**Kick-off: servo motor with holding brake, 100 mm flange**

Our online shop sells motion components to small machine builders and retrofitters. They need a 1 kW AC servo motor with a holding brake, for vertical axes that mustn't drop when the power fails. Plan for 20,000 a year.

**Performance**
- 220 V three-phase, 1 kW: 4.77 N m continuous at 2000 rpm, 14.3 N m peak, 3000 rpm top speed, both ways. Customers' drives give 5.6 A continuous and 16.8 A peak.
- The brake holds 10 N m without power and releases on 24 V DC, even at 10% under voltage.
- 17-bit position feedback on a 5 V supply.
- The shaft carries 490 N radially at the middle of its usable length, with 98 N axially either way. Bearings last 20,000 h at 2000 rpm.

**Fit**
- Flange 100 mm square and 12 mm thick, with four 9 mm holes on a 115 mm circle. M8 socket screws go in from the motor's side. Pilot 95 h7, 5 mm high.
- Shaft 22 h6, its tip 45 mm from the mounting face, 37 mm usable; key 8 × 7 × 32; M6 thread in the end; oil seal.
- Receptacles MS3102A20-18P for power and brake and MS3102A20-29P for feedback, facing the same way.
- No more than 220 mm behind the mounting face, and 110 mm from the axis to the receptacles' mouths. On the other three sides it stays within the flange's square. Mass up to 7.5 kg.

**Surroundings**
- Air up to 40 °C, bolted to a machine plate of about 400 × 400 × 20 mm. Oil mist and coolant splash: IP65 with the plugs on.

**Parcels and returns**
- Motors travel singly by parcel. The shaft and seal must arrive unmarked, and the key must still be there.
- Our repair bench must be able to change the encoder, the brake and the rear bearing without disturbing the winding. Internal connections mustn't go together wrongly.

**Design reasoning**

**Torque from a 100 mm square**

The flange fixes the frame and the drive fixes the current, so torque per ampere comes first. I need 4.77 / 5.6 = 0.85 N m/A with everything hot.

The housing can hold a stator of about 92 mm. I give it a 56 mm bore, a 54 mm rotor with a 1 mm air gap, and a core 60 mm long. Rated torque then asks for a shear of 4.77 / (2 × rotor volume) = 17 kPa at the rotor's surface, and peak torque for 52 kPa.

I choose twelve teeth, each with its own coil, and ten surface magnet poles. Eight poles would also work with twelve teeth, but the winding factor falls from 0.933 to 0.866. That loses 7% of the torque per ampere, and the drive has none to spare. An overlapping winding would need crossing end turns, for which I would allow 20 mm at each end. Tooth coils need about 9 mm, and the difference would use up all the length I have in hand.

The slot mouth is only 2.2 mm wide at the bore, and neighbouring coils pass within about 1 mm. A winding needle would need a lane that I would rather fill with copper. So the stator is twelve separate segments, each wound in the open with 40 turns of 0.85 mm wire and then hooked into a ring by undercut tongues. The sheets are M400-50A, 0.5 mm thick, stamped and interlocked in the die. At 20,000 motors a year that die is worth having. PET film liners and moulded PBT insulators keep the wire off the core. A ring-shaped board joins the coils in star, and epoxy covers the coil ends and the joints.

At 0.78 ohm per phase, copper loss is 3 × 5.6² × 0.78 = 73 W cold and about 100 W hot. It leaves through the resin, the core and the housing.

**A housing that grips when hot**

The housing is a 6063 extrusion, sawn to 128.5 mm and bored through. A die casting would need draft: 1° over that length is 2.2 mm, and the wall at the middle of each side is only 4 mm. The extruded section also gives me grooves on three sides, deepest where the round bore leaves most metal. The fourth side stays plain for the power box and the label. The corners are recessed to a 101 mm circle, so a 13 mm M8 screw head clears by 0.5 mm.

The housing is shrunk on with 0.1 mm of interference. Aluminium outgrows steel by about 0.001 mm per kelvin here, so some 0.03 mm is left with the housing at 100 °C and the core 15 K warmer. I don't rely on that alone. Two 4 mm dowels key the core, and at peak torque they would carry 14.3 / (2 × 0.0454) = 157 N each.

**Shaft, bearings and thrust**

The 22 mm shaft has to pass through the front bearing, so its bore is 25 mm. The radial load acts 38.2 mm ahead of that bearing's middle, and the bearings stand 146.8 mm apart. The front one takes 490 × 185 / 146.8 = 617 N. Outward thrust and preload add 98 + 140 = 238 N, an equivalent load of about 820 N. A 6205 (14 kN) lasts (14,000 / 820)³ = 5,000 million turns, or 41,000 h at 2000 rpm. The slimmer 6005 (11.2 kN) gives about 21,000 h, which leaves nothing for belt shocks.

The front bearing locates the shaft. A circlip and a shoulder hold its inner ring, and a screwed steel retainer nips its outer ring. The seat is bored straight into the die-cast A380 shield, 0.02 mm tight, and loses that grip when about 40 K warmer, so the retainer is needed. The 6204 behind slides in its seat against a 140 N wave washer.

The shaft is C45, turned, hardened under the seal and ground. The magnets are bonded to a pressed-on core and banded with glass tape. At 3000 rpm each 9.7 g magnet pulls outward with 0.0097 × 0.025 × 314² = 24 N.

**Holding the axis without power**

A permanent-magnet brake has no spline play, but it releases only within a window of coil current, and its magnets weaken with heat. I choose springs. Six of 91 N press an armature on a friction disc, which rubs on two faces at a mean radius of 33 mm. With friction at 0.4 it holds 2 × 0.4 × 545 × 0.033 = 14.4 N m. If friction falls to 0.28, 10.1 N m remains. At 21.6 V and 120 °C the 900-turn coil carries 0.52 A, and I estimate 830 N of pull across the new 0.2 mm gap.

The brake sits between rotor and rear bearing. Behind the bearing it would put 35 mm of overhung shaft in front of the encoder, and its dust beside the encoder's glass. As built, the encoder's taper starts 5 mm behind the bearing, and the rear shield stands between brake and encoder. The brake is a closed unit that can be tried before it goes in. Its body is sintered steel, its plate and armature ground steel, and its sleeves are ground in sets to fix the air gap.

The encoder is a bought 17-bit optical unit on a 1:10 taper. Its leaf bracket gives sideways and lengthways but not in rotation.

**Coolant, plugs and leads**

O-rings with 1.5 mm cord seal both shield spigots, squeezed to 1.2 mm. A lip seal with a dust lip runs on the shaft. The die-cast power box and encoder cover stand on 2 mm sponge. Metal pads stop the squeeze at 1.3 mm and take the leverage of the customer's plugs. Rubber gaskets lie under both receptacles.

Phase and brake leads end in keyed plugs of different sizes, which pass through grommets into sockets inside. Slack in the box lets it be lifted to reach them. The earth lead has its own screw on a toothed washer. The encoder's lead makes one loose turn round the encoder, so the cover comes away freely.

**Putting it together, and taking it apart**

The warmed housing goes over the stator; dowels and resin follow. The rotor goes in on the front shield. The brake is turned by hand onto its spline while the housing is still open, so no screw forces it. Then come the rear bearing, rear shield, three screws that draw the brake into the shield, the wave washer and its cap. Power box, encoder and cover follow. Last, a polyethylene cap goes over shaft and key.

For repair, three screws free the cover. With encoder, power box, brake plug and the shield's seven screws out, the rear shield slides off its bearing. There are 3 mm between bearing and brake for a puller's claws, and then the brake slides off its hub. The winding isn't touched, but the encoder must be zeroed again.

**Against the brief**

- *Torque and speed:* to be tested. I estimate 0.85 N m/A hot, so about 4.8 N m at 5.6 A and 14.3 N m at 16.8 A, with nothing in hand. The peak sum leaves out saturation, which must be worked out before release; a shortfall needs a longer core. Top speed should need 199 V of the 220 V.
- *Brake:* 10 N m is met down to a friction of 0.28 when new, and 0.30 when worn to the widest gap, where the springs push less; release at 21.6 V is to be tested. It is for holding, since the gap may grow only from 0.2 to about 0.39 mm. How many stops from speed that wear allows, when power fails in motion, is still to be worked out. The spline has about 0.6° of play.
- *Shaft loads and life:* the loads are met: 490 N × 30.7 mm bends the 23.9 mm circlip groove with 11 MPa, under 60 at its notch, against some 200 MPa of fatigue strength in C45. The front bearing's fatigue life is 41,000 h against 20,000 h; how long the bearings' grease lasts when hot is to be tested. Hot, the preload falls to an estimated 90 N, so a full 98 N inward push can move the shaft through the front bearing's play. A stronger wave washer must keep more than 98 N.
- *Fit:* met, with one question open. The motor is 199 mm long behind the face (220 allowed) and 98.5 mm from axis to receptacle mouth (110 allowed), it stays within the flange's 100 mm on the other three sides, and the flange, shaft and receptacles are as given. The seal's boss stands 2 mm ahead of the pilot, so a blind recess in the customer's plate must be deeper there; the shop has yet to say whether its customers can allow that.
- *Mass:* estimated at 6.2 to 6.7 kg against 7.5 kg, to be weighed.
- *Heat in 40 °C air:* to be tested. I expect about 120 °C in the winding, whose PET liners bear about 130 °C (beyond that they must be polyimide), and 98 °C at the encoder, so the encoder must be bought for 105 °C. There is no temperature sensor in the winding; the drive's overload cut-out must protect it.
- *Feedback:* 17 bits on 5 V are met by the bought unit, but its order doesn't name the 105 °C yet and must.
- *IP65 and parcel travel:* to be tested.
- *Repair and keyed connections:* met.

design.py (build123d, millimetres) builds the pieces and their assembly, and ends with product, the parts list, where each made piece names the folder of its shop programs. Its other words: bodies: what moves as one, the first standing still; joins: how the copies of a body hold; joints: a tree, each at 0 in the pose drawn; after: joints that move first; stops: copies that meet at the end of a range; springs: their two ends; cables: drawn only; order: each copy with the way it comes from, and how far; show: about six seconds of the product at work; stands: false if it is held, hung or bolted down; mounted: what a wall, door or bench holds; in_place: wound, tied or threaded where it sits; carries: the load of its use; yearly: how many are made in a year; spec: the ratings, loads, sizes and flows of such a product; drives: what moves each axis; tools: tool points with their payload. Part 1 of 2:

FILE: design.py
"""AC servo motor, 1 kW, 220 V, 2000 rpm, with holding brake, oil seal and 17-bit encoder."""

import math

from build123d import *


# Round pieces have their axis on z and y up. A station (_Z, _END) counts rearward from the mounting face.

# Flange and pilot
FRAME = 100
FLANGE_T, FLANGE_R = 12, 8
MOUNT_PCD, MOUNT_HOLE = 115, 9
PILOT_D, PILOT_H = 95, 5
NOSE_STEPS = [(44, -5), (43.6, -4), (40.5, -4), (39.5, -2), (30, -2), (29.4, -3.5), (26.2, -3.5), (24.3, -7)]  # radius, station
BOSS_Z = NOSE_STEPS[-1][1]
NOSE_HOLE, NOSE_HOLE_END = 4.2, 1.2  # three cored holes in line with the retainer's screws
DRAFT, CORE_DRAFT, CAST_R = 1.5, 2.5, 0.8
LEAD_IN = 0.5

# Housing
HOUSING_Z, HOUSING_END = 14, 142.5
ARM_W, ARM_R, WAIST_D, WAIST_R = 66, 4, 101, 3
GROOVE_W, GROOVE_R = 3.6, 0.8
GROOVES = [(9, 2), (15, 3.5), (21, 5)]  # from the middle of a side, depth
STATOR_SEAT, REAR_SEAT = 92, 91
TIE_PCD, TIE_ANGLE = 106, 32  # the M5 screws of both shields
TIE_POCKET_W, TIE_POCKET_DEPTH, TIE_THREAD = 10.2, 6.5, 18
CORING_R, CORING_W, CORING_EYE_R, CORING_EYE = 48.1, 2.8, 51.2, 8.6  # pockets in the shields' joint faces
WINDOW_L, WINDOW_W = 22, 8  # way for the phase plug
BRAKE_WAY_X, BRAKE_WAY_D = -11, 8  # way for the brake plug
GROMMET_WALL, GROMMET_LIP, GROMMET_L, GROMMET_SQUEEZE = 0.8, 1.2, 4.8, 0.15
EARTH_X, EARTH_Z, TERMINAL_T, TERMINAL_L = 11.5, 131, 0.8, 10
LOCK_WASHERS = {3: (3.2, 6, 0.4), 4: (4.3, 8, 0.5)}  # DIN 6797 A: bore, outside, thickness

# Spigots and O-rings
SPIGOT_L, SPIGOT_PLAY = 5, 0.04
CORD, GLAND_W, GLAND_DEPTH, GLAND_AT = 1.5, 2, 1.2, 1.3
FRONT_O_RING, REAR_O_RING = 89, 88

# Front bearing and seal
FRONT_BEARING, FRONT_HUB_END = (25, 52, 15), HOUSING_Z + SPIGOT_L  # 6205: bore, outside, width
BALL = 0.147  # a ball's radius, as a share of a bearing's outside less its bore
NIP = 0.2  # the outer ring stands proud of the hub, by 0.08 at its least width, so the retainer clamps it
FRONT_SEAT = FRONT_BEARING[1] - 0.02  # N7
FRONT_HUB_D, FRONT_RIM_D, FRONT_FLOOR_Z, FRONT_RIBS, RIB_W = 59, 85, 2, 6, 2.5
FRONT_CORING_DEPTH, FRONT_CORING_ARCS = 7, [(14, 8), (39, 37)]  # from, through (degrees)
SEAL, SEAL_Z = (25, 40, 7), -6.5  # DIN 3760, in a bore of 40 H8
SEAL_STOP_D, SEAL_STOP_END, BEARING_STOP_D = 36, 2, 46
RETAINER_D, RETAINER_BORE, RETAINER_T, RETAINER_PCD, RETAINER_BOSS = 72, 45, 3, 60, 8
RETAINER_Z, RETAINER_THREAD_L = FRONT_HUB_END + NIP, 8.5  # blind, so that no water passes
FRONT_BEARING_Z = RETAINER_Z - FRONT_BEARING[2]

# Rear shield and bearing
REAR_END, REAR_POCKET_Z, REAR_PAD_END, PAD_D = 151.5, 146.5, 155, 94
REAR_BEARING, REAR_BEARING_Z = (20, 47, 14), 151.5  # 6204; the shield slides off it, and a puller's claws fit between it and the brake
WAVE_D, WAVE_BORE, WAVE_T, WAVE_H = 46.6, 39.2, 0.7, 2.2  # as fitted; it is 3.2 high when free, and its 140 N outweigh the rated thrust
WAVE_Z = REAR_BEARING_Z + REAR_BEARING[2]
REAR_HUB_D, REAR_HUB_END, REAR_RIM_D, SLIDE_PLAY = 54, WAVE_Z + WAVE_H, 84, 0.02
REAR_RELIEF, REAR_RELIEF_DEPTH = (54, 67), 3  # coring under the brake
REAR_CORING_DEPTH, REAR_CORING_ARCS, TURRET_POCKET, TURRET_POCKET_Y = 5, [(16, 5), (58, 16)], (33, 9), 40
COVER_PILOT, COVER_PILOT_H = 66.4, 3
BEARING_CAP_D, BEARING_CAP_BORE, BEARING_CAP_T, BEARING_CAP_PCD, BEARING_CAP_BOSS = 64, 38, 2, 55, 6.5

# Encoder cover
GASKET_T, GASKET_GAP = 1, 0.8  # the receptacles' rubber gaskets, free and squeezed
SPONGE_T, SPONGE_GAP = 2, 1.3  # the sponge gaskets of cover and box: 35% at 0.15 MPa takes 450 N of the cover screws' 6 kN
STOP_D, STOP_SLOT = 5.4, 6  # pads round the screws of cover and box set the squeeze and take the plugs' leverage
COVER_Z, COVER_END, COVER_DRAFT = REAR_PAD_END + SPONGE_GAP, 199, 1
COVER_FLANGE_T, COVER_STEP_D, COVER_STEP_END = 3.2, 79, 164
COVER_D, COVER_BORE, COVER_WALL, COVER_PCD, COVER_SCREW_ANGLE = 72, 67, 2.5, 86, 30
FIN_COUNT, FIN_PITCH, FIN_W, FIN_D = 19, 15, 3.2, 75.5
TURRET_W, TURRET_ROOM_W, TURRET_ROOM_Y = 40.6, 35.8, 45.2
LEDGE_GAP, LEDGE_Y = 24, 41.4  # two ledges in the turret keep the receptacle's screw holes blind

# Power box and receptacles (MS3102, shell size 20, thread 1 1/4-18 UNEF)
POWER_Z, SIGNAL_Z = 121, 179
BOX_Y, BOX_TOP = FRAME / 2 + SPONGE_GAP, 75
BOX_H = BOX_TOP - BOX_Y
BOX_W, BOX_L, BOX_R, BOX_WALL, BOX_DRAFT = 39.8, 41, 3, 2.6, 1.2
FOOT_W, FOOT_L, FOOT_T, FOOT_SCREWS, BOX_EDGE_R = 53, 43, 3.2, (46, 29), 0.6
PANEL_W, PANEL_L, PANEL_H, WEDGE_L, WEDGE_H = 42.8, 21, 22, 12, 11
POST_D, POST_H = 7.5, 11
SHELL_FLANGE, SHELL_FLANGE_T, SHELL_HOLES, SHELL_THREAD, SHELL_PITCH, SHELL_H = 38.1, 3.2, 29.4, 31.75, 1.41, 22.7
SHELL_BORE, SHELL_TAIL, SHELL_TAIL_L, SHELL_HOLE, INSERT_H = 26.5, 28.6, 5, 29.5, 6
SHELL_GASKET, SHELL_SCREW_HOLE, SHELL_NECK = 38.8, 3.2, 3
CUP_L, LARGE_PIN, SMALL_PIN = 4, (2.4, 20), (1.6, 15.5)  # diameter, tip; the contacts' places in both inserts are evenly spread
POWER_PINS = {"F": (-7.5, 0), "I": (0, 0), "B": (7.5, 0)}  # size 12
AUXILIARY_PINS = {"E": (5.5, 6), "H": (0, 6), "G": (-5.5, 6), "A": (-5.5, -6), "C": (0, -6), "D": (5.5, -6)}  # size 16
SIGNAL_RINGS = [(9.5, 11), (4.7, 6)]  # radius, contacts
LABEL_W, LABEL_L, LABEL_T, LABEL_Z = 52, 29, 0.2, 66.5

# Stator: 12 teeth, 40 turns of 0.85 mm wire (0.91 over the enamel) each, in layers of 9, 8, 9, 8 and 6; four coils in series, star; 0.85 N m/A hot, 0.78 ohm
TEETH, SHEET_T, CORE_Z, CORE_L = 12, 0.5, 34, 60
LAYERS, CORE_END, TOOTH_ANGLE = round(CORE_L / SHEET_T), CORE_Z + CORE_L, 360 / TEETH
SHRINK_FIT = 0.1  # the housing goes on at 150 C; with the core 15 K warmer than it, 0.03 is left at 100 C, and it grips up to 130 C
DOWEL_D, DOWEL_L, DOWEL_PRESS, DOWEL_TIP_Y = 4, 6, 0.03, 44.7  # two, under the label, key the core to the housing; 157 N each at peak torque, if the fit carried none
BACK_NOTCH_W, BACK_NOTCH_Y = DOWEL_D + 0.05, DOWEL_TIP_Y - 0.1  # the winder holds each segment by this notch, and the dowels enter it
STATOR_D, STATOR_BORE = STATOR_SEAT + SHRINK_FIT, 56
TOOTH_W, SLOT_Y, NECK_Y, SHOE_W, SHOE_TIP_Y = 8, 39, 30.3, 12.4, 28.6
TONGUE_R, TONGUE_OUT, TONGUE_AT, TONGUE_PRESS = 1.1, 0.75, 43.2, 0.01  # its middle lies beyond the joint, so it hooks 0.3 behind each lip of the next segment
PEG_HOLE, PEG_Y = 2.4, 42.3
INTERLOCK_D, INTERLOCK_H, INTERLOCK_PRESS = 1.6, 0.25, 0.02  # half-sheared pegs, which the die presses into the next sheet's pits
STATOR_INTERLOCKS = [(-5.5, 42), (5.5, 42), (0, 33)]
LINER_T, LINER_R, LINER_OVERHANG, LINER_LIP_X, LINER_FLAP_Y = 0.25, 0.3, 2, 7.6, 36.5  # every way from wire to core is 2.2 or longer
COIL_Y0, COIL_Y1, COIL_HALF = 30.5, SLOT_Y - LINER_T, TOOTH_W / 2 + LINER_T
COIL_ROWS = [3, 3.4, 3.4, 4.2, 4.2, 4.2, 4.2, 4.2, 4.2]  # build of each row of turns
LINER_L, LINER_LIP_Y, LINER_FLAP_X = CORE_L + 2 * LINER_OVERHANG, COIL_Y0 - LINER_T, COIL_HALF + COIL_ROWS[-1] + LINER_T
WIRE_D, TAIL_X, TAIL_Y, TAIL_OUT = 0.9, 3, 37, 0.8
BRIDGE_R, GUIDE_H, GUIDE_T, INNER_GUIDE_W, OUTER_GUIDE_W, INSULATOR_R = 1, 8.5, 1.4, 14.4, 19.2, 44.5
BRIDGE_H = LINER_OVERHANG + BRIDGE_R
BOARD_D, BOARD_BORE, BOARD_T, BOARD_Z = 84, 58, 1.6, CORE_END + GUIDE_H
BOARD_END, PIN_HOLE, TAIL_HOLE = BOARD_Z + BOARD_T, 1.6, 1.2
POTTING_Z, POTTING_END, POTTING_BORE, POTTING_WEB = CORE_Z - 9, BOARD_END + 1.7, 56.6, 0.6  # the resin covers the board and all its joints

# Rotor: 10 surface poles, 1 mm air gap
POLES, MAGNET_ROWS, ROTOR_D, WRAP_T, MAGNET_BORE, BOND_LINE = 10, 2, 54, 0.3, 47, 0.05
ROTOR_CORE_D, ROTOR_INTERLOCK_PCD = MAGNET_BORE - 2 * BOND_LINE, 38.5
MAGNET_L, MAGNET_ANGLE, SPACER_W, SPACER_H = 29.6, 31, 1.8, 0.8  # 0.8 of end room between the rings, which both stop on shoulders of the shaft
BALANCE_D, BALANCE_T, BALANCE_EDGE, BALANCE_PRESS, PRESS = 53, 4, 0.3, 0.07, 0.04  # the rings stay tight when hot; the core's seat is knurled

# Shaft
SHAFT_D, SHAFT_OUT, SHAFT_USABLE = 22, 45, 37
SHOULDER_Z = SHAFT_USABLE - SHAFT_OUT
KEY_W, KEY_H, KEY_L, KEYWAY_DEPTH = 8, 7, 32, 4
KEYWAY_W = KEY_W - 0.02  # N9
END_THREAD, END_THREAD_L = 6, 20
FRONT_CENTRE, REAR_CENTRE = 8, 5  # 60 degree centres at the threads' mouths
JOURNAL_FIT = 0.01  # k5
TRACK_D, TRACK_LEAD = SEAL[0] - 0.1, (0.8, 1.5)  # the seal's track, inside h11, lets the bearing pass clear; the lip's ramp: high, long
ABUTMENT_D, ABUTMENT_END, COLLAR_D, CORE_SEAT_D = 31, 24, 34, 30
FRONT_RING_SEAT, REAR_RING_SEAT = 31, 28  # the front ring passes clear of the knurl's crests (30.4), the core clear of the rear ring's seat
HUB_SEAT_D, HUB_Z, HUB_SEAT_L, HUB_KEY_L = 25, CORE_END + BALANCE_T + 0.5, 20, 18
HUB_KEYWAY_Y = HUB_SEAT_D / 2 + 3.3  # DIN 6885
NECK_D, TAPER_Z, TAPER_D, TAPER_TIP_D, SHAFT_END, REAR_THREAD_L = 14, 170.5, 9.1, 8, 181.5, 9  # 1:10 encoder taper
CLIP_T, CLIP_GROOVE, CLIP_SLOT = 1.2, 23.9, 1.3  # DIN 471

# Shaft cap
CAP_END, CAP_WALL, CAP_DRAFT = -55.5, 0.9, 0.55
CAP_D, CAP_COLLAR_D, CAP_COLLAR_T, RIDGE_W, RIDGE_Y = 24.5, 42, 1.3, 10.8, 19.8
CAP_BLEND, CAP_GATE, DIMPLE_D, DIMPLE_DEPTH = 0.6, 1.2, 3, 0.2  # the gate's stub stands in a dimple
GRIP_R, GRIP_H, KEY_GRIP_Y = 0.8, 0.3, 12.7  # ribs, free at the mouth: three 0.3 tight on the shaft's tip, two 0.15 on the key

# Brake
# Six springs of 91 N on two faces at a radius of 33 hold 14.4 N m with the lining's friction of 0.4, and 10 N m if that falls to 0.28.
# At 21.6 V and 120 C the coil's 466 ampere-turns pull 830 N at the new gap, 680 N at 0.3 and 600 N at 0.35: it opens up to 0.39.
BRAKE_D, BRAKE_PILOT, BRAKE_BORE, BRAKE_SEAT_L = 89, 82, 27, 1.5
BRAKE_Z, BRAKE_STEP_Z, BRAKE_END = 125.5, 136.5, 148.5
BRAKE_PCD, BRAKE_THREAD_L = 81, 7.5  # the three screws that shut the brake as a unit
FIXING_PCD, FIXING_THREAD_L, FIXING_BORE, FIXING_Z = 75, 7, 7.5, 150.8  # the three that draw it into the rear shield, from outside
BRAKE_COIL, BRAKE_COIL_DEPTH, BRAKE_NOTCH = (50, 68), 17, (7, 5)
AIR_GAP, ARMATURE_T, DISC_T, PLATE_T = 0.2, 4.8, 3.5, 3.8  # the sleeves are ground in sets, and picked for each disc and armature to a gap within 0.02
ARMATURE_Z = BRAKE_Z - AIR_GAP - ARMATURE_T
DISC_Z = ARMATURE_Z - DISC_T
PLATE_Z = DISC_Z - PLATE_T
DISC_D, LINING_BORE, DISC_RELIEF, DISC_COLLAR_D, DISC_COLLAR_L = 73, 59, 0.5, 50, 3
PLATE_BORE, SLEEVE_D, SLEEVE_BORE, SLEEVE_PLAY = 53, 7, 4.3, 0.3
SPLINES, SPLINE_ROOT, SPLINE_TIP, SPLINE_W, SPLINE_PLAY = 12, 40, 44, 5, 0.1  # 0.6 degrees of backlash
DISC_LEAD, HUB_LEAD = 0.8, 0.8  # lead-ins on flanks and tips, where disc and hub first meet
HUB_L, HUB_RECESS = ARMATURE_Z - DISC_RELIEF - HUB_Z, 35.5  # the hub runs through the whole disc; its circlip lies in the recess
HUB_BORE, HUB_EDGE = HUB_SEAT_D + SLIDE_PLAY, 0.3  # the bore's chamfer leads it on, and clears the radius at the shaft's ground shoulder
SPRINGS, SPRING_PCD, SPRING_POCKET, SPRING_DEPTH = 6, 38, 8, 11
SPRING_D, SPRING_WIRE, SPRING_COILS, SPRING_FREE, SPRING_L = 7.6, 1.3, 5, 15.1, SPRING_DEPTH + AIR_GAP

# Encoder
ENCODER_D, BRACKET_Z, BRACKET_T = 44, REAR_HUB_END + BEARING_CAP_T, 0.3
BRACKET_W, BRACKET_D, BRACKET_LEG_W, BRACKET_FRAME_Z = 48, 54, 8, 178.5
ENCODER_Z, ENCODER_BASE_END, GLASS_Z, ENCODER_BOARD_Z, ENCODER_HUB_END = 172, 182, 184.5, 187.5, 190.5
ENCODER_HUB_D, GLASS_D, PLUG_Y, PLUG_Z = 13, 34, 22, 191.3

# Plugs and sockets of the power leads; each plug stands out of the housing, under the power box
PHASE_PITCH, PHASE_PIN_Y, PHASE_STANDOFF, PLUG_FOOT, PLUG_TOP = 5.7, 31.5, 1.2, 37, 55
PHASE_PINS = {phase: (k * PHASE_PITCH, PHASE_PIN_Y) for k, phase in enumerate("UVW", -1)}
PHASE_PLUG, PHASE_SOCKET, PHASE_SOCKET_Y = (17, 5), (19, 7), (29.5, 43)  # wide, thick; from, to
BRAKE_PLUG, BRAKE_SOCKET, BRAKE_SOCKET_Y, BRAKE_PITCH = (4.6, 3), (6.4, 4.6), (35.5, 41.5), 2
WINDOW_Z = BOARD_END + PHASE_STANDOFF + PHASE_SOCKET[1] / 2
BRAKE_WAY_Z = BRAKE_Z + BRAKE_NOTCH[1] - BRAKE_SOCKET[1] / 2

# Leads
PHASE_WIRE, BRAKE_WIRE, SIGNAL_WIRE = 1.5, 1.2, 1  # over the ETFE: 1.0, 0.35 and 0.15 mm2
BIGHT_LOW, BIGHT_HIGH, BIGHT_REACH, LEAD_BEND = 53.2, 62.8, 11, 5  # slack in the power box, to lift it and reach the plugs
LOOP_R, LOOP_PITCH, LOOP_END, LOOP_ANGLES = 26.5, 1.2, 180.5, [68, 6, -56, -118, -180, -240]  # a turn round the encoder, to take the cover off

CLEAR = {3: 3.4, 4: 4.5, 5: 5.5}  # clearance holes
M3_THREAD_L, M3_SHORT_L = 7, 6.2  # blind M3 holes
BELOW = (Align.CENTER, Align.CENTER, Align.MIN)
UPWARD = (Align.CENTER, Align.MIN)
OUTWARD = (Align.MIN, Align.CENTER)


def polar(radius, degrees):
    return radius * math.cos(math.radians(degrees)), radius * math.sin(math.radians(degrees))


def circle_of(diameter, count, start=0):
    return [polar(diameter / 2, start + 360 * k / count) for k in range(count)]


def grid_of(width, length):
    return [(sx * width / 2, sy * length / 2) for sx, sy in ((1, 1), (-1, 1), (-1, -1), (1, -1))]


TIES = circle_of(TIE_PCD, 4, TIE_ANGLE)
MOUNT_HOLES = circle_of(MOUNT_PCD, 4, 45)
RETAINER_SCREWS = circle_of(RETAINER_PCD, 3, 90)
BRAKE_SCREWS = circle_of(BRAKE_PCD, 3)
BRAKE_FIXINGS = circle_of(FIXING_PCD, 3)
ROTOR_INTERLOCKS = circle_of(ROTOR_INTERLOCK_PCD, POLES // 2)
SPRING_SEATS = circle_of(SPRING_PCD, SPRINGS)
COVER_SCREWS = circle_of(COVER_PCD, 3, COVER_SCREW_ANGLE)
BEARING_CAP_SCREWS = circle_of(BEARING_CAP_PCD, 4)  # the two at the sides also hold the encoder's bracket
SHELL_SCREWS = grid_of(SHELL_HOLES, SHELL_HOLES)
SIGNAL_PINS = dict(zip("ABCDEFGHJKLMNPRST", [spot for radius, count in SIGNAL_RINGS for spot in circle_of(2 * radius, count, -90)]))
TOOTH_TURNS = [TOOTH_ANGLE * (k + 0.5) for k in range(TEETH)]
DOWEL_TURNS = [TOOTH_TURNS[0], TOOTH_TURNS[-1]]
MAGNET_PLACES = [Pos(Z=(row + 0.5) * CORE_L / MAGNET_ROWS - MAGNET_L / 2) * Rot(Z=(k + 0.5) * 360 / POLES - MAGNET_ANGLE / 2) for row in range(MAGNET_ROWS) for k in range(POLES)]


def across(station):
    return Plane.XY.offset(station)


def on_top(height, station):
    """A plane on the connector side, its z pointing away from the axis and its y forward."""
    return Plane(origin=(0, height, station), x_dir=(1, 0, 0), z_dir=(0, 1, 0))


def dowel_seats():
    """Where the dowels' tips lie, their z pointing away from the axis."""
    return [Rot(Z=turn) * on_top(DOWEL_TIP_Y, LABEL_Z).location for turn in DOWEL_TURNS]


def half_section(*points, rounded=(), radius=CAST_R):
    """A closed outline of (radius, station), to revolve."""
    with BuildSketch(Plane.XZ) as section:
        with BuildLine():
            Polyline(*points, close=True)
        make_face()
        if rounded:
            fillet([v for v in section.vertices() if any(math.dist((v.X, v.Y), corner) < 0.01 for corner in rounded)], radius)
    return section.sketch


def pocket(outline, depth, taper):
    """The room that a die's core leaves: drafted, with a round floor edge. A negative depth goes toward -z."""
    with BuildPart() as room:
        extrude(outline, amount=depth, taper=taper)
        fillet(room.edges().group_by(Axis.Z)[-1 if depth > 0 else 0], CAST_R)
    return room.part


def ring_section(outside, bore, start, end, edge=0.0):
    """The half section of a ring with its four edges broken."""
    with BuildSketch(Plane.XZ) as section:
        with Locations(((outside + bore) / 4, (start + end) / 2)):
            Rectangle((outside - bore) / 2, end - start)
        if edge:
            chamfer(section.vertices(), edge)
    return section.sketch


def frame_outline(station, grooved=False):
    """The cross that housing and shields share; its corners are recessed for the mounting bolts."""
    with BuildSketch(across(station)) as outline:
        RectangleRounded(FRAME, ARM_W, ARM_R)
        RectangleRounded(ARM_W, FRAME, ARM_R)
        Circle(WAIST_D / 2)
        Rectangle(FRAME, FRAME, mode=Mode.INTERSECT)
        fillet([v for v in outline.vertices() if abs(math.hypot(v.X, v.Y) - WAIST_D / 2) < 0.01 and max(abs(v.X), abs(v.Y)) < FRAME / 2 - ARM_R], WAIST_R)
        for offset, depth in GROOVES if grooved else []:
            with PolarLocations(FRAME / 2, 3, 180, 270):
                with Locations((0, offset), (0, -offset)):
                    RectangleRounded(2 * depth, GROOVE_W, GROOVE_R, mode=Mode.SUBTRACT)
    return outline.sketch


def tie_pockets(station):
    """The four edge pockets for the shield screws' heads."""
    with BuildSketch(across(station)) as pockets:
        with PolarLocations(0, 4):
            with Locations((TIES[0][0] + TIE_POCKET_W / 2, TIES[0][1])):
                SlotOverall(2 * TIE_POCKET_W, TIE_POCKET_W)
    return pockets.sketch


def corner_coring(face, depth, arcs):
    """Pockets in a shield's joint face, which the housing covers"""
    lead = math.copysign(1, depth)
    with BuildSketch(across(face - lead)) as coring:
        for start, sweep in arcs:
            with BuildLine(mode=Mode.PRIVATE) as middle:
                CenterArc((0, 0), CORING_R, start, sweep)
            with PolarLocations(0, 4):
                SlotArc(middle.wire(), CORING_W)
        with PolarLocations(CORING_EYE_R, 4, 90 - TIE_ANGLE):
            Circle(CORING_EYE / 2)
    return pocket(coring.sketch, depth + lead, DRAFT)


def spigot_points(seat, root, way):
    """A spigot from its root on, with its O-ring groove and lead-in; way is +1 rearward."""
    r, floor = (seat - SPIGOT_PLAY) / 2, seat / 2 - GLAND_DEPTH
    steps = [(r, 0), (r, GLAND_AT), (floor, GLAND_AT), (floor, GLAND_AT + GLAND_W), (r, GLAND_AT + GLAND_W), (r, SPIGOT_L - LEAD_IN), (r - LEAD_IN, SPIGOT_L)]
    return [(radius, root + way * along) for radius, along in steps]


def front_bore_points():
    """Seal bore, its stop, and the bearing seat, from front to rear."""
    seal, stop, clear, seat = SEAL[1] / 2, SEAL_STOP_D / 2, BEARING_STOP_D / 2, FRONT_SEAT / 2
    return [(seal + LEAD_IN, BOSS_Z), (seal, BOSS_Z + LEAD_IN), (seal, SEAL_Z + SEAL[2]), (stop, SEAL_Z + SEAL[2]), (stop, SEAL_STOP_END), (clear, SEAL_STOP_END),
            (clear, FRONT_BEARING_Z), (seat, FRONT_BEARING_Z), (seat, FRONT_HUB_END - LEAD_IN), (seat + LEAD_IN, FRONT_HUB_END)]


def front_coring():
    """The pockets between hub, ribs and rim of the front shield, and those in its corners"""
    mouth = FRONT_HUB_END + 1
    with BuildSketch(across(mouth)) as coring:
        Circle(FRONT_RIM_D / 2)
        Circle(FRONT_HUB_D / 2, mode=Mode.SUBTRACT)
        with Locations(*RETAINER_SCREWS):
            Circle(RETAINER_BOSS / 2, mode=Mode.SUBTRACT)
        with PolarLocations(0, FRONT_RIBS, 90):
            Rectangle(FRAME, RIB_W, align=OUTWARD, mode=Mode.SUBTRACT)
        fillet(coring.vertices(), 2)
    return [pocket(coring.sketch, FRONT_FLOOR_Z - mouth, CORE_DRAFT), corner_coring(HOUSING_Z, -FRONT_CORING_DEPTH, FRONT_CORING_ARCS)]


def front_shield_body():
    """The shield's form before its coring, bores and holes."""
    with BuildPart() as shield:
        with BuildSketch(across(FLANGE_T)):
            RectangleRounded(FRAME, FRAME, FLANGE_R)
        extrude(amount=-FLANGE_T, taper=DRAFT)
        extrude(frame_outline(FLANGE_T), amount=HOUSING_Z - FLANGE_T)
        pilot = PILOT_D / 2
        revolve(half_section((0, 0), (pilot, 0), (pilot, LEAD_IN - PILOT_H), (pilot - LEAD_IN, -PILOT_H), *NOSE_STEPS, (0, BOSS_Z), rounded=NOSE_STEPS[1:]))
        revolve(half_section((0, HOUSING_Z), *spigot_points(STATOR_SEAT, HOUSING_Z, 1), (0, FRONT_HUB_END)))
        add(pocket(tie_pockets(0), TIE_POCKET_DEPTH, CORE_DRAFT), mode=Mode.SUBTRACT)
        with BuildSketch(across(-PILOT_H)) as holes:
            with Locations(*RETAINER_SCREWS):
                Circle(NOSE_HOLE / 2)
        add(pocket(holes.sketch, PILOT_H + NOSE_HOLE_END, CORE_DRAFT), mode=Mode.SUBTRACT)
    return shield.part


def make_front_shield():
    with BuildPart() as shield:
        add(front_shield_body())
        add(front_coring(), mode=Mode.SUBTRACT)
        revolve(half_section((0, BOSS_Z), *front_bore_points(), (0, FRONT_HUB_END)), mode=Mode.SUBTRACT)
        for spots, diameter in ((MOUNT_HOLES, MOUNT_HOLE), (TIES, CLEAR[5])):
            with Locations(*spots):
                Hole(diameter / 2)
        with Locations(*[(x, y, FRONT_HUB_END) for x, y in RETAINER_SCREWS]):
            Hole(4 / 2, RETAINER_THREAD_L)  # M4
    return shield.part


def make_housing():
    with BuildPart() as housing:
        extrude(frame_outline(HOUSING_Z, grooved=True), amount=HOUSING_END - HOUSING_Z)
        front, rear = STATOR_SEAT / 2, REAR_SEAT / 2
        revolve(half_section((0, HOUSING_Z), (front + LEAD_IN, HOUSING_Z), (front, HOUSING_Z + LEAD_IN), (front, CORE_END), (rear, CORE_END),
                             (rear, HOUSING_END - LEAD_IN), (rear + LEAD_IN, HOUSING_END), (0, HOUSING_END)), mode=Mode.SUBTRACT)
        with Locations(*[(x, y, z) for x, y in TIES for z in (HOUSING_Z, HOUSING_END)]):
            Cylinder(5 / 2, 2 * TIE_THREAD, mode=Mode.SUBTRACT)  # M5
        with BuildSketch(on_top(FRAME / 2, POWER_Z)):
            with Locations(*grid_of(*FOOT_SCREWS)):
                Circle(3 / 2)  # M3
        extrude(amount=-M3_THREAD_L, mode=Mode.SUBTRACT)
        with BuildSketch(on_top(FRAME / 2, 0)):
            with Locations((0, -WINDOW_Z)):
                SlotOverall(WINDOW_L, WINDOW_W)
            with Locations((BRAKE_WAY_X, -BRAKE_WAY_Z)):
                Circle(BRAKE_WAY_D / 2)
            with Locations((EARTH_X, -EARTH_Z)):
                Circle(4 / 2)  # M4
        extrude(amount=-10, mode=Mode.SUBTRACT)
        with Locations(*dowel_seats()):
            Cylinder((DOWEL_D - DOWEL_PRESS) / 2, 2 * DOWEL_L, align=BELOW, mode=Mode.SUBTRACT)
    return housing.part


def cover_outline(station, diameter, width, top):
    """A disc with the receptacle's turret on top."""
    with BuildSketch(across(station)) as outline:
        Circle(diameter / 2)
        with Locations((0, top / 2)):
            RectangleRounded(width, top, 1.5)
    return outline.sketch


def rear_room_points():
    """The room for the brake, ending in its pilot seat."""
    mouth, seat = REAR_RIM_D / 2, (BRAKE_PILOT + SPIGOT_PLAY) / 2
    return [(mouth, HOUSING_END - SPIGOT_L), (seat + LEAD_IN, BRAKE_END - BRAKE_SEAT_L - LEAD_IN), (seat, BRAKE_END - BRAKE_SEAT_L), (seat, BRAKE_END)]


def rear_bore_points():
    """The brake's room and the seat in which the bearing slides, from front to rear."""
    seat = (REAR_BEARING[1] + SLIDE_PLAY) / 2
    return [*rear_room_points(), (seat + LEAD_IN, BRAKE_END), (seat, BRAKE_END + LEAD_IN), (seat, REAR_HUB_END - LEAD_IN), (seat + LEAD_IN, REAR_HUB_END)]


def rear_coring():
    """The pockets under the brake, in the corners and under the cover's turret"""
    inner, outer, floor = REAR_RELIEF[0] / 2, REAR_RELIEF[1] / 2, BRAKE_END + REAR_RELIEF_DEPTH
    corners = [(outer - 1, floor), (inner + 1, floor)]
    with BuildPart() as relief:
        revolve(half_section((inner, BRAKE_END - 1), (outer, BRAKE_END - 1), *corners, rounded=corners))
    with BuildSketch(across(REAR_PAD_END)) as turret:
        with Locations((0, TURRET_POCKET_Y)):
            RectangleRounded(*TURRET_POCKET, 2)
    return [relief.part, corner_coring(HOUSING_END, REAR_CORING_DEPTH, REAR_CORING_ARCS), pocket(turret.sketch, REAR_END - REAR_PAD_END, CORE_DRAFT)]


def rear_shield_body():
    """The shield's form before its coring, bores and holes."""
    with BuildPart() as shield:
        extrude(frame_outline(HOUSING_END), amount=REAR_END - HOUSING_END, taper=DRAFT)
        extrude(cover_outline(REAR_END, PAD_D, TURRET_W, FRAME / 2 - 0.3), amount=REAR_PAD_END - REAR_END, taper=DRAFT)
        with BuildSketch(across(REAR_PAD_END)):
            Circle(COVER_PILOT / 2)
        extrude(amount=COVER_PILOT_H, taper=DRAFT)
        with BuildSketch(across(REAR_PAD_END + COVER_PILOT_H)) as hub:
            Circle(REAR_HUB_D / 2)
            with Locations(*BEARING_CAP_SCREWS):
                Circle(BEARING_CAP_BOSS / 2)
            fillet(hub.vertices(), 2)
        extrude(amount=REAR_HUB_END - REAR_PAD_END - COVER_PILOT_H, taper=DRAFT)
        fillet([e for e in shield.edges().filter_by_position(Axis.Z, REAR_PAD_END + COVER_PILOT_H, REAR_PAD_END + COVER_PILOT_H) if e.length < COVER_PILOT], CAST_R)
        with BuildSketch(across(REAR_PAD_END)):
            with Locations(*COVER_SCREWS):
                Circle(STOP_D / 2)
        extrude(amount=SPONGE_GAP, taper=CORE_DRAFT)
        revolve(half_section((0, HOUSING_END), *spigot_points(REAR_SEAT, HOUSING_END, -1), (0, HOUSING_END - SPIGOT_L)))
        add(pocket(tie_pockets(REAR_END), REAR_POCKET_Z - REAR_END, CORE_DRAFT), mode=Mode.SUBTRACT)
    return shield.part


def make_rear_shield():
    with BuildPart() as shield:
        add(rear_shield_body())
        revolve(half_section((0, HOUSING_END - SPIGOT_L), *rear_bore_points(), (0, REAR_HUB_END)), mode=Mode.SUBTRACT)
        add(rear_coring(), mode=Mode.SUBTRACT)
        with Locations(*[(x, y, HOUSING_END) for x, y in TIES]):
            Hole(CLEAR[5] / 2)
        for spots, diameter, start, depth in ((BRAKE_FIXINGS, CLEAR[4], REAR_PAD_END, REAR_PAD_END - BRAKE_END), (BRAKE_FIXINGS, FIXING_BORE, REAR_PAD_END, REAR_PAD_END - FIXING_Z),
                                              (COVER_SCREWS, 3, COVER_Z, M3_SHORT_L), (BEARING_CAP_SCREWS, 3, REAR_HUB_END, M3_THREAD_L)):
            with BuildSketch(across(start)):
                with Locations(*spots):
                    Circle(diameter / 2)
            extrude(amount=-depth, mode=Mode.SUBTRACT)
    return shield.part


def encoder_room():
    outline = cover_outline(COVER_Z, COVER_BORE, TURRET_ROOM_W, LEDGE_Y) + cover_outline(COVER_Z, COVER_BORE, LEDGE_GAP, TURRET_ROOM_Y)
    return pocket(outline, COVER_END - COVER_Z - COVER_WALL, COVER_DRAFT)


def encoder_cover_body():
    """The cover's form before its pad is faced and its holes are cut."""
    length = COVER_END - COVER_Z
    with BuildPart() as cover:
        extrude(cover_outline(COVER_Z, COVER_D, TURRET_W, FRAME / 2 + 1), amount=length, taper=COVER_DRAFT)
        for diameter, end in ((PAD_D, COVER_Z + COVER_FLANGE_T), (COVER_STEP_D, COVER_STEP_END)):
            with BuildSketch(across(COVER_Z)):
                Circle(diameter / 2)
            extrude(amount=end - COVER_Z, taper=DRAFT)
        with BuildSketch(across(COVER_Z)):
            with PolarLocations(FIN_D / 2 - 2.5, FIN_COUNT, 270 - FIN_PITCH * (FIN_COUNT - 1) / 2, FIN_PITCH * FIN_COUNT):
                RectangleRounded(5, FIN_W, 1.4)
        extrude(amount=length, taper=COVER_DRAFT)
        add(encoder_room(), mode=Mode.SUBTRACT)
    return cover.part


def make_encoder_cover():
    with BuildPart() as cover:
        add(encoder_cover_body())
        split(bisect_by=on_top(FRAME / 2, 0), keep=Keep.BOTTOM)  # the receptacle's pad is faced flat
        with Locations(on_top(FRAME / 2, SIGNAL_Z)):
            Hole(SHELL_HOLE / 2, FRAME / 2 - LEDGE_Y + 2)
            with Locations(*SHELL_SCREWS):
                Hole(3 / 2, M3_SHORT_L)  # M3
        with Locations(*[(x, y, COVER_Z) for x, y in COVER_SCREWS]):
            Hole(CLEAR[3] / 2)
    return cover.part


def power_box_body():
    """The box before its holes; its gasket face lies on z = 0, and x lies across the motor."""
    with BuildPart() as box:
        with BuildSketch():
            RectangleRounded(FOOT_W, FOOT_L, BOX_R)
        extrude(amount=FOOT_T, taper=DRAFT)
        fillet(box.edges().group_by(Axis.Z)[-1], BOX_EDGE_R)
        with BuildSketch():
            with Locations(*grid_of(*FOOT_SCREWS)):
                Circle(STOP_D / 2)
        extrude(amount=-SPONGE_GAP, taper=CORE_DRAFT)
        with BuildSketch():
            RectangleRounded(BOX_W, BOX_L, BOX_R)
        extrude(amount=BOX_H, taper=BOX_DRAFT)
        fillet(box.edges().group_by(Axis.Z)[-1], BOX_EDGE_R)
        with BuildSketch():
            RectangleRounded(PANEL_W, PANEL_L, 2)
        raised = extrude(amount=PANEL_H, taper=BOX_DRAFT, mode=Mode.PRIVATE)
        add(raised.chamfer(1, None, raised.edges().group_by(Axis.Z)[-1]))
        with BuildSketch(across(FOOT_T)):
            Rectangle(FOOT_W - 1, WEDGE_L)
        with BuildSketch(across(WEDGE_H)):
            Rectangle(BOX_W, WEDGE_L - 1)
        loft()
        with BuildSketch() as room:
            RectangleRounded(BOX_W - 2 * BOX_WALL, BOX_L - 2 * BOX_WALL, 2)
        add(pocket(room.sketch, BOX_H - BOX_WALL, DRAFT), mode=Mode.SUBTRACT)
        with Locations(*[(x, y, BOX_H - POST_H) for x, y in SHELL_SCREWS]):
            Cone(POST_D / 2 - 0.4, POST_D / 2, POST_H, align=BELOW)
    return box.part


def make_power_box():
    with BuildPart() as box:
        add(power_box_body())
        with Locations((0, 0, BOX_H)):
            Hole(SHELL_HOLE / 2, BOX_WALL + 1)
            with Locations(*SHELL_SCREWS):
                Hole(3 / 2, M3_SHORT_L)  # M3
        with Locations(*grid_of(*FOOT_SCREWS)):
            Hole(CLEAR[3] / 2)
    return box.part


def make_box_gasket():
    with BuildPart() as gasket:
        with BuildSketch():
            RectangleRounded(FOOT_W, FOOT_L, BOX_R)
            RectangleRounded(BOX_W - 2 * BOX_WALL - 1, BOX_L - 2 * BOX_WALL, 2, mode=Mode.SUBTRACT)
            with Locations(*grid_of(FOOT_W, FOOT_SCREWS[1])):
                SlotCenterToCenter(FOOT_W - FOOT_SCREWS[0], STOP_SLOT, mode=Mode.SUBTRACT)
        extrude(amount=SPONGE_T)
    return gasket.part


def make_receptacle_gasket():
    with BuildPart() as gasket:
        with BuildSketch():
            RectangleRounded(SHELL_GASKET, SHELL_GASKET, BOX_R)
            Circle(SHELL_HOLE / 2, mode=Mode.SUBTRACT)
            with Locations(*SHELL_SCREWS):
                Circle(SHELL_SCREW_HOLE / 2, mode=Mode.SUBTRACT)
        extrude(amount=GASKET_T)
    return gasket.part


def make_cover_gasket():
    with BuildPart() as gasket:
        extrude(cover_outline(0, PAD_D - 0.2, TURRET_W - 0.2, FRAME / 2 - 0.4), amount=SPONGE_T)
        extrude(cover_outline(0, COVER_BORE, TURRET_ROOM_W - 2, TURRET_ROOM_Y), amount=SPONGE_T, mode=Mode.SUBTRACT)
        with BuildSketch():
            with PolarLocations(PAD_D / 2, len(COVER_SCREWS), COVER_SCREW_ANGLE):
                SlotCenterToCenter(PAD_D - COVER_PCD, STOP_SLOT)
        extrude(amount=SPONGE_T, mode=Mode.SUBTRACT)
    return gasket.part


def make_label():
    with BuildPart() as label:
        with BuildSketch():
            RectangleRounded(LABEL_W, LABEL_L, 1)
        extrude(amount=LABEL_T)
    return label.part


def shaft_steps():
    """(diameter, from, to, lead-in) of the shaft's steps, from the tip to the encoder's taper; a lead-in is (high, long)."""
    usual, small, journal, track_end = (LEAD_IN, LEAD_IN), (BALANCE_EDGE, BALANCE_EDGE), FRONT_BEARING[0] + JOURNAL_FIT, SEAL_Z + SEAL[2]
    return [(SHAFT_D, -SHAFT_OUT, SHOULDER_Z, usual), (TRACK_D, SHOULDER_Z, track_end, TRACK_LEAD), (journal, track_end, RETAINER_Z, ((journal - TRACK_D) / 2, LEAD_IN)),
            (ABUTMENT_D, RETAINER_Z, ABUTMENT_END, usual), (COLLAR_D, ABUTMENT_END, CORE_Z - BALANCE_T, usual), (FRONT_RING_SEAT, CORE_Z - BALANCE_T, CORE_Z, small),
            (CORE_SEAT_D, CORE_Z, CORE_END, small), (REAR_RING_SEAT, CORE_END, HUB_Z, small), (HUB_SEAT_D, HUB_Z, REAR_BEARING_Z, usual),
            (REAR_BEARING[0] + JOURNAL_FIT, REAR_BEARING_Z, WAVE_Z, usual), (NECK_D, WAVE_Z, TAPER_Z, usual)]


def shaft_points():
    """The shaft's outline; every step has a lead-in on its outer edge."""
    points = []
    for diameter, start, end, (high, long) in shaft_steps():
        r = diameter / 2
        points += [(r - high, start), (r, start + long)] if start <= ABUTMENT_END else [(r, start)]
        points += [(r, end - long), (r - high, end)] if end > ABUTMENT_END else [(r, end)]
    points += [(TAPER_D / 2, TAPER_Z), (TAPER_TIP_D / 2, SHAFT_END)]
    return [p for k, p in enumerate(points) if math.dist(p, points[k - 1]) > 0.001]


CLIP_SLOTS = [FRONT_BEARING_Z - CLIP_SLOT, HUB_Z + HUB_SEAT_L]


def make_shaft():
    with BuildPart() as shaft:
        revolve(half_section((0, -SHAFT_OUT), *shaft_points(), (0, SHAFT_END)))
        for start in CLIP_SLOTS:
            revolve(ring_section(COLLAR_D, CLIP_GROOVE, start, start + CLIP_SLOT), mode=Mode.SUBTRACT)
        with BuildSketch(on_top(SHAFT_D / 2 - KEYWAY_DEPTH, -SHAFT_OUT)):
            SlotOverall(2 * KEY_L, KEYWAY_W, rotation=90)  # open at the tip
        extrude(amount=KEY_H, mode=Mode.SUBTRACT)
        with BuildSketch(on_top(HUB_SEAT_D / 2 - KEYWAY_DEPTH, HUB_Z + HUB_SEAT_L / 2)):
            SlotOverall(HUB_KEY_L, KEYWAY_W, rotation=90)
        extrude(amount=KEY_H, mode=Mode.SUBTRACT)
        with Locations(Pos(Z=-SHAFT_OUT) * Rot(Y=180)):
            CounterSinkHole(END_THREAD / 2, FRONT_CENTRE / 2, END_THREAD_L, 60)
        with Locations((0, 0, SHAFT_END)):
            CounterSinkHole(4 / 2, REAR_CENTRE / 2, REAR_THREAD_L, 60)  # M4
    return shaft.part


def make_key(length, square_end=False):
    """DIN 6885 form A, or form AB with one square end at +y."""
    with BuildPart() as key:
        with BuildSketch():
            SlotOverall(length, KEY_W, rotation=90)
            if square_end:
                Rectangle(KEY_W, length / 2, align=UPWARD)
        extrude(amount=KEY_H)
        chamfer(key.edges().group_by(Axis.Z)[-1], 0.3)
    return key.part


def cap_outlines(wall):
    """The sleeve over the shaft and the ridge over the key, at the cap's mouth."""
    with BuildSketch(across(SHOULDER_Z)) as sleeve:
        Circle(CAP_D / 2 - wall)
    with BuildSketch(across(SHOULDER_Z)) as ridge:
        RectangleRounded(RIDGE_W - 2 * wall, RIDGE_Y - wall, 1.6 - wall, align=UPWARD)
    return sleeve.sketch, ridge.sketch


def make_shaft_cap():
    length, collar_z = SHOULDER_Z - CAP_END, SHOULDER_Z - CAP_COLLAR_T
    with BuildPart() as cap:
        with BuildSketch(across(SHOULDER_Z)) as outside:
            add([Pos(Z=-SHOULDER_Z) * outline for outline in cap_outlines(0)])
            fillet([v for v in outside.vertices() if abs(abs(v.X) - RIDGE_W / 2) < 0.01 and v.Y < CAP_D / 2], 2 * CAP_BLEND)
        extrude(amount=-length, taper=CAP_DRAFT)
        fillet(cap.edges().group_by(Axis.Z)[0], CAP_BLEND)
        with BuildSketch(across(SHOULDER_Z)):
            Circle(CAP_COLLAR_D / 2)
        extrude(amount=-CAP_COLLAR_T, taper=10)
        fillet(cap.faces().filter_by(Axis.Z).filter_by_position(Axis.Z, collar_z - 0.01, collar_z + 0.01)[0].inner_wires()[0].edges(), CAP_BLEND)
        with BuildSketch(across(CAP_END)):
            Circle(DIMPLE_D / 2)
            Circle(CAP_GATE / 2, mode=Mode.SUBTRACT)
        extrude(amount=DIMPLE_DEPTH, mode=Mode.SUBTRACT)
        with BuildSketch(across(SHOULDER_Z)) as ribs:
            with PolarLocations(CAP_D / 2 - CAP_WALL + GRIP_R - GRIP_H, 3, 30):
                Circle(GRIP_R)
            with Locations(*[(side * (RIDGE_W / 2 - CAP_WALL + GRIP_R - GRIP_H), KEY_GRIP_Y) for side in (-1, 1)]):
                Circle(GRIP_R)
        for outline in cap_outlines(CAP_WALL):
            extrude(outline - ribs.sketch, amount=CAP_WALL - length, taper=CAP_DRAFT, mode=Mode.SUBTRACT)
    return cap.part


def interlocks(spots, pierced):
    """Pegs above and pits below; the last sheet of a stack is pierced there instead, so that its face is flat."""
    with BuildPart() as pits:
        with Locations(*spots):
            Cylinder(INTERLOCK_D / 2, SHEET_T if pierced else INTERLOCK_H, align=BELOW)
    with BuildPart() as pegs:
        with Locations(*[(x, y, SHEET_T) for x, y in spots]):
            Cylinder((INTERLOCK_D + INTERLOCK_PRESS) / 2, INTERLOCK_H, align=BELOW)
    return [(pits.part, Mode.SUBTRACT)] if pierced else [(pits.part, Mode.SUBTRACT), (pegs.part, Mode.ADD)]


def lamination_points():
    """The right half of a stator segment, from the yoke's edge to the shoe's tip."""
    edge = SLOT_Y * math.tan(math.radians(TOOTH_ANGLE / 2))
    return [(edge, SLOT_Y), (TOOTH_W / 2, SLOT_Y), (TOOTH_W / 2, NECK_Y), (SHOE_W / 2, SHOE_TIP_Y), (SHOE_W / 2, math.sqrt(STATOR_BORE**2 - SHOE_W**2) / 2)]

def stator_outline():
    right = [polar(STATOR_D / 2, 90 - TOOTH_ANGLE / 2), *lamination_points()]
    left = [(-x, y) for x, y in right]
    beyond = math.degrees(TONGUE_OUT / TONGUE_AT)
    with BuildSketch() as outline:
        with BuildLine():
            Polyline(*right)
            ThreePointArc(right[-1], (0, STATOR_BORE / 2), left[-1])
            Polyline(*left)
            ThreePointArc(left[0], (0, STATOR_D / 2), right[0])
        make_face()
        fillet([v for v in outline.vertices() if abs(abs(v.X) - TOOTH_W / 2) < 0.01], LINER_R + LINER_T)
        with Locations(polar(TONGUE_AT, 90 + TOOTH_ANGLE / 2 + beyond)):
            Circle(TONGUE_R + TONGUE_PRESS / 2)
        with Locations(polar(TONGUE_AT, 90 - TOOTH_ANGLE / 2 + beyond)):
            Circle(TONGUE_R, mode=Mode.SUBTRACT)
        with Locations((0, PEG_Y)):
            Circle(PEG_HOLE / 2, mode=Mode.SUBTRACT)
        with Locations((0, BACK_NOTCH_Y)):
            RectangleRounded(BACK_NOTCH_W, DOWEL_L, 0.3, align=UPWARD, mode=Mode.SUBTRACT)
    return outline.sketch


def make_stator_lamination(pierced=False):
    with BuildPart() as lamination:
        extrude(stator_outline(), amount=SHEET_T, dir=(0, 0, 1))
        for feature, mode in interlocks(STATOR_INTERLOCKS, pierced):
            add(feature, mode=mode)
    return lamination.part


def make_stator_end_lamination():
    return make_stator_lamination(pierced=True)


def liner_points():
    """The liner's outside: a flap beside the coil, the yoke, the tooth's flank and a lip over the shoe."""
    return [(LINER_FLAP_X, LINER_FLAP_Y), (LINER_FLAP_X, SLOT_Y), (TOOTH_W / 2, SLOT_Y), (TOOTH_W / 2, LINER_LIP_Y), (LINER_LIP_X, LINER_LIP_Y)]


def make_slot_liner():
    """Wraps one side of a coil and laps both insulators. z = 0 is the middle of the core."""
    with BuildPart() as liner:
        with BuildSketch():
            with BuildLine():
                FilletPolyline(*liner_points(), radius=LINER_R + LINER_T)
                offset(amount=LINER_T, side=Side.LEFT)
            make_face()
        extrude(amount=LINER_L / 2, both=True)
    return liner.part


def make_insulator():
    """Caps a tooth's end, which lies on z = 0, and backs the liners' ends; its peg enters the hole in the yoke."""
    with BuildPart() as insulator:
        with BuildSketch(Plane.XZ.offset(GUIDE_T / 2 - LINER_LIP_Y)) as bridge:
            Rectangle(TOOTH_W, BRIDGE_H, align=UPWARD)
            fillet(bridge.vertices().group_by(Axis.Y)[-1], BRIDGE_R)
        extrude(amount=LINER_LIP_Y - SLOT_Y - GUIDE_T)
        with BuildSketch():
            with Locations((0, SLOT_Y + GUIDE_T / 2)):
                Rectangle(OUTER_GUIDE_W - 2, 10, align=UPWARD)
            Circle(INSULATOR_R, mode=Mode.INTERSECT)
        extrude(amount=GUIDE_T, taper=1)
        with BuildSketch():
            with Locations((0, LINER_LIP_Y - GUIDE_T / 2)):
                RectangleRounded(INNER_GUIDE_W, GUIDE_T, 0.4)
            with Locations((0, SLOT_Y + GUIDE_T / 2)):
                RectangleRounded(OUTER_GUIDE_W, GUIDE_T, 0.4)
        extrude(amount=GUIDE_H, taper=1)
        with Locations((0, PEG_Y)):
            Cone(PEG_HOLE / 2 - 0.05, PEG_HOLE / 2 - 0.15, 2, align=BELOW, rotation=(180, 0, 0))
    return insulator.part


def turn_outline(row, build):
    """One row of turns round a tooth; z = 0 is the middle of the core."""
    with BuildSketch(on_top(COIL_Y0 + row * (COIL_Y1 - COIL_Y0) / len(COIL_ROWS), 0)) as outline:
        RectangleRounded(2 * (COIL_HALF + build), CORE_L + 2 * (BRIDGE_H + build), BRIDGE_R + build)
        RectangleRounded(2 * COIL_HALF, CORE_L + 2 * BRIDGE_H, BRIDGE_R, mode=Mode.SUBTRACT)
    return outline.sketch


def make_coil(ridged=True):
    with BuildPart() as coil:
        for row, build in enumerate(COIL_ROWS):
            turns = extrude(turn_outline(row, build), amount=(COIL_Y1 - COIL_Y0) / len(COIL_ROWS), mode=Mode.PRIVATE)
            add(turns.chamfer(0.3, None, [e for f in turns.faces().filter_by(Axis.Y) for e in f.edges()]) if ridged else turns)
        with BuildSketch(across(CORE_L / 2 + BRIDGE_H + 1)):
            with Locations((TAIL_X, TAIL_Y), (-TAIL_X, TAIL_Y)):
                Circle(WIRE_D / 2)  # the wire's two ends rise through the board
        extrude(amount=GUIDE_H + BOARD_T + TAIL_OUT - BRIDGE_H - 1)
    return coil.part


def make_potting():
    """Resin round the coil ends and the board, and between the coils."""
    middle, bore, wall, rim = CORE_Z + CORE_L / 2, POTTING_BORE / 2, REAR_SEAT / 2, BOARD_D / 2 + 1
    with BuildPart() as resin:
        revolve(ring_section(STATOR_SEAT, POTTING_BORE, POTTING_Z, CORE_Z))
        revolve(half_section((bore, CORE_END), (wall, CORE_END), (wall, BOARD_END), (rim, POTTING_END), (bore, POTTING_END)))
        with BuildSketch(across(CORE_Z)):
            with PolarLocations((COIL_Y0 + COIL_Y1) / 2, TEETH):
                Rectangle(COIL_Y1 - COIL_Y0, POTTING_WEB)
        extrude(amount=CORE_L)
        revolve(ring_section(BOARD_D, BOARD_BORE, BOARD_Z, BOARD_END), mode=Mode.SUBTRACT)
        with Locations((0, 0, WINDOW_Z)):
            add(make_phase_socket(), mode=Mode.SUBTRACT)
        coil, insulator, liner = make_coil(ridged=False), make_insulator(), make_slot_liner()
        for piece, place in ((coil, Pos(Z=middle)), (insulator, Pos(Z=CORE_END)), (insulator, Pos(Z=CORE_Z) * Rot(Y=180)), (liner, Pos(Z=middle)), (liner, Pos(Z=middle) * Rot(Y=180))):
            with Locations(*[Rot(Z=turn) * place for turn in TOOTH_TURNS]):
                add(piece, mode=Mode.SUBTRACT)
    return resin.part


def tail_spots():
    """Both wire ends of each coil, counted anticlockwise from the top."""
    radius, spread = math.hypot(TAIL_X, TAIL_Y), math.degrees(math.atan2(TAIL_X, TAIL_Y))
    return [[(radius, 90 + turn + side * spread) for side in (-1, 1)] for turn in TOOTH_TURNS]


def make_connection_board():
    with BuildPart() as board:
        with BuildSketch():
            Circle(BOARD_D / 2)
            Circle(BOARD_BORE / 2, mode=Mode.SUBTRACT)
            with Locations(*[polar(*end) for ends in tail_spots() for end in ends]):
                Circle(TAIL_HOLE / 2, mode=Mode.SUBTRACT)
            with Locations(*PHASE_PINS.values()):
                Circle(PIN_HOLE / 2, mode=Mode.SUBTRACT)
        extrude(amount=BOARD_T)
    return board.part


def rotor_outline():
    with BuildSketch() as outline:
        Circle(ROTOR_CORE_D / 2)
        with PolarLocations(ROTOR_CORE_D / 2, POLES):
            RectangleRounded(2 * SPACER_H, SPACER_W, 0.3)  # space the magnets
        Circle((CORE_SEAT_D - PRESS) / 2, mode=Mode.SUBTRACT)
    return outline.sketch


def make_rotor_lamination(pierced=False):
    with BuildPart() as lamination:
        extrude(rotor_outline(), amount=SHEET_T)
        for feature, mode in interlocks(ROTOR_INTERLOCKS, pierced):
            add(feature, mode=mode)
    return lamination.part


def make_rotor_end_lamination():
    return make_rotor_lamination(pierced=True)


def make_magnet():
    with BuildPart() as magnet:
        revolve(ring_section(ROTOR_D - 2 * WRAP_T, MAGNET_BORE, 0, MAGNET_L), revolution_arc=MAGNET_ANGLE)
    return magnet.part


def make_magnet_bond():
    """The adhesive between core and magnets, and what they squeeze out between them."""
    with BuildPart() as bond:
        with BuildSketch():
            Circle(ROTOR_D / 2 - WRAP_T)
            add(Face(rotor_outline().face().outer_wire()), mode=Mode.SUBTRACT)
        extrude(amount=CORE_L)
        with Locations(*MAGNET_PLACES):
            add(make_magnet(), mode=Mode.SUBTRACT)
    return bond.part


def make_ring(outside, bore, length, edge=0.0):
    with BuildPart() as ring:
        revolve(ring_section(outside, bore, 0, length, edge))
    return ring.part


def make_magnet_wrap():
    return make_ring(ROTOR_D, ROTOR_D - 2 * WRAP_T, CORE_L)


def make_balance_ring(seat=REAR_RING_SEAT):
    return make_ring(BALANCE_D, seat - BALANCE_PRESS, BALANCE_T, BALANCE_EDGE)


def make_front_balance_ring():
    return make_balance_ring(FRONT_RING_SEAT)


def make_plate(outside, bore, thickness, holes, hole):
    with BuildPart() as plate:
        with BuildSketch():
            Circle(outside / 2)
            Circle(bore / 2, mode=Mode.SUBTRACT)
            with Locations(*holes):
                Circle(hole / 2, mode=Mode.SUBTRACT)
        extrude(amount=thickness)
    return plate.part


def make_bearing_retainer():
    return make_plate(RETAINER_D, RETAINER_BORE, RETAINER_T, RETAINER_SCREWS, CLEAR[4])


def make_bearing_cap():
    return make_plate(BEARING_CAP_D, BEARING_CAP_BORE, BEARING_CAP_T, BEARING_CAP_SCREWS, CLEAR[3])


def make_brake_plate():
    return make_plate(BRAKE_D, PLATE_BORE, PLATE_T, BRAKE_SCREWS, CLEAR[4])


def socket_notch():
    """Takes the brake's socket and the coil's two ends."""
    with BuildSketch() as notch:
        with Locations((BRAKE_WAY_X, 0)):
            Rectangle(BRAKE_NOTCH[0], BRAKE_D, align=UPWARD)
        Circle(BRAKE_COIL[1] / 2, mode=Mode.SUBTRACT)
    return notch.sketch


def make_brake_body():
    """The pole faces lie on z = 0."""
    length, step, pilot = BRAKE_END - BRAKE_Z, BRAKE_STEP_Z - BRAKE_Z, BRAKE_PILOT / 2
    with BuildPart() as body:
        revolve(half_section((BRAKE_BORE / 2, 0), (BRAKE_D / 2, 0), (BRAKE_D / 2, step), (pilot, step), (pilot, length - LEAD_IN), (pilot - LEAD_IN, length), (BRAKE_BORE / 2, length)))
        revolve(ring_section(BRAKE_COIL[1], BRAKE_COIL[0], 0, BRAKE_COIL_DEPTH), mode=Mode.SUBTRACT)
        extrude(socket_notch(), amount=BRAKE_NOTCH[1], mode=Mode.SUBTRACT)
        for spots, diameter, start, depth in ((SPRING_SEATS, SPRING_POCKET, 0, SPRING_DEPTH), (BRAKE_SCREWS, 4, 0, BRAKE_THREAD_L), (BRAKE_FIXINGS, 4, length, -FIXING_THREAD_L)):
            with BuildSketch(across(start)):
                with Locations(*spots):
                    Circle(diameter / 2)
            extrude(amount=depth, mode=Mode.SUBTRACT)
    return body.part


def make_brake_coil():
    """900 turns of 0.35 mm wire, 30 ohm, potted half a millimetre under the pole faces."""
    return make_ring(BRAKE_COIL[1] - 0.1, BRAKE_COIL[0] + 0.1, BRAKE_COIL_DEPTH - 0.5, 0.3)


def make_armature():
    with BuildPart() as armature:
        with BuildSketch() as outline:
            Circle(BRAKE_D / 2)
            with PolarLocations(BRAKE_PCD / 2 + SLEEVE_D, len(BRAKE_SCREWS)):
                SlotCenterToCenter(2 * SLEEVE_D, SLEEVE_D + SLEEVE_PLAY, mode=Mode.SUBTRACT)  # slides on the sleeves
            fillet([v for v in outline.vertices() if math.hypot(v.X, v.Y) > BRAKE_D / 2 - 0.01], 2.5)
            Circle(BRAKE_BORE / 2, mode=Mode.SUBTRACT)
        extrude(amount=ARMATURE_T)
    return armature.part


def spline_outlines(play, station=0):
    """The spline's root circle and its teeth."""
    with BuildSketch(across(station)) as root:
        Circle(SPLINE_ROOT / 2 + play)
    with BuildSketch(across(station)) as teeth:
        with PolarLocations(SPLINE_TIP / 2 - SPLINE_W / 2, SPLINES):
            RectangleRounded(SPLINE_W + 2 * play, SPLINE_W + 2 * play, 0.8 + play)
    return root.sketch, teeth.sketch


def make_brake_hub():
    with BuildPart() as hub:
        root, teeth = spline_outlines(0)
        extrude(root, amount=HUB_L)
        extrude(teeth, amount=HUB_L - HUB_LEAD)
        extrude(spline_outlines(-0.2, HUB_L - HUB_LEAD)[1], amount=HUB_LEAD, taper=30)  # the land keeps the punch from a feather edge
        with BuildSketch():
            Circle(HUB_BORE / 2)
            Rectangle(KEY_W + SLIDE_PLAY, HUB_KEYWAY_Y, align=UPWARD)
        extrude(amount=HUB_L, mode=Mode.SUBTRACT)
        Cone(HUB_BORE / 2 + HUB_EDGE, HUB_BORE / 2, HUB_EDGE, align=BELOW, mode=Mode.SUBTRACT)
        with Locations((0, 0, HUB_L)):
            Hole(HUB_RECESS / 2, HUB_L - HUB_SEAT_L)
    return hub.part
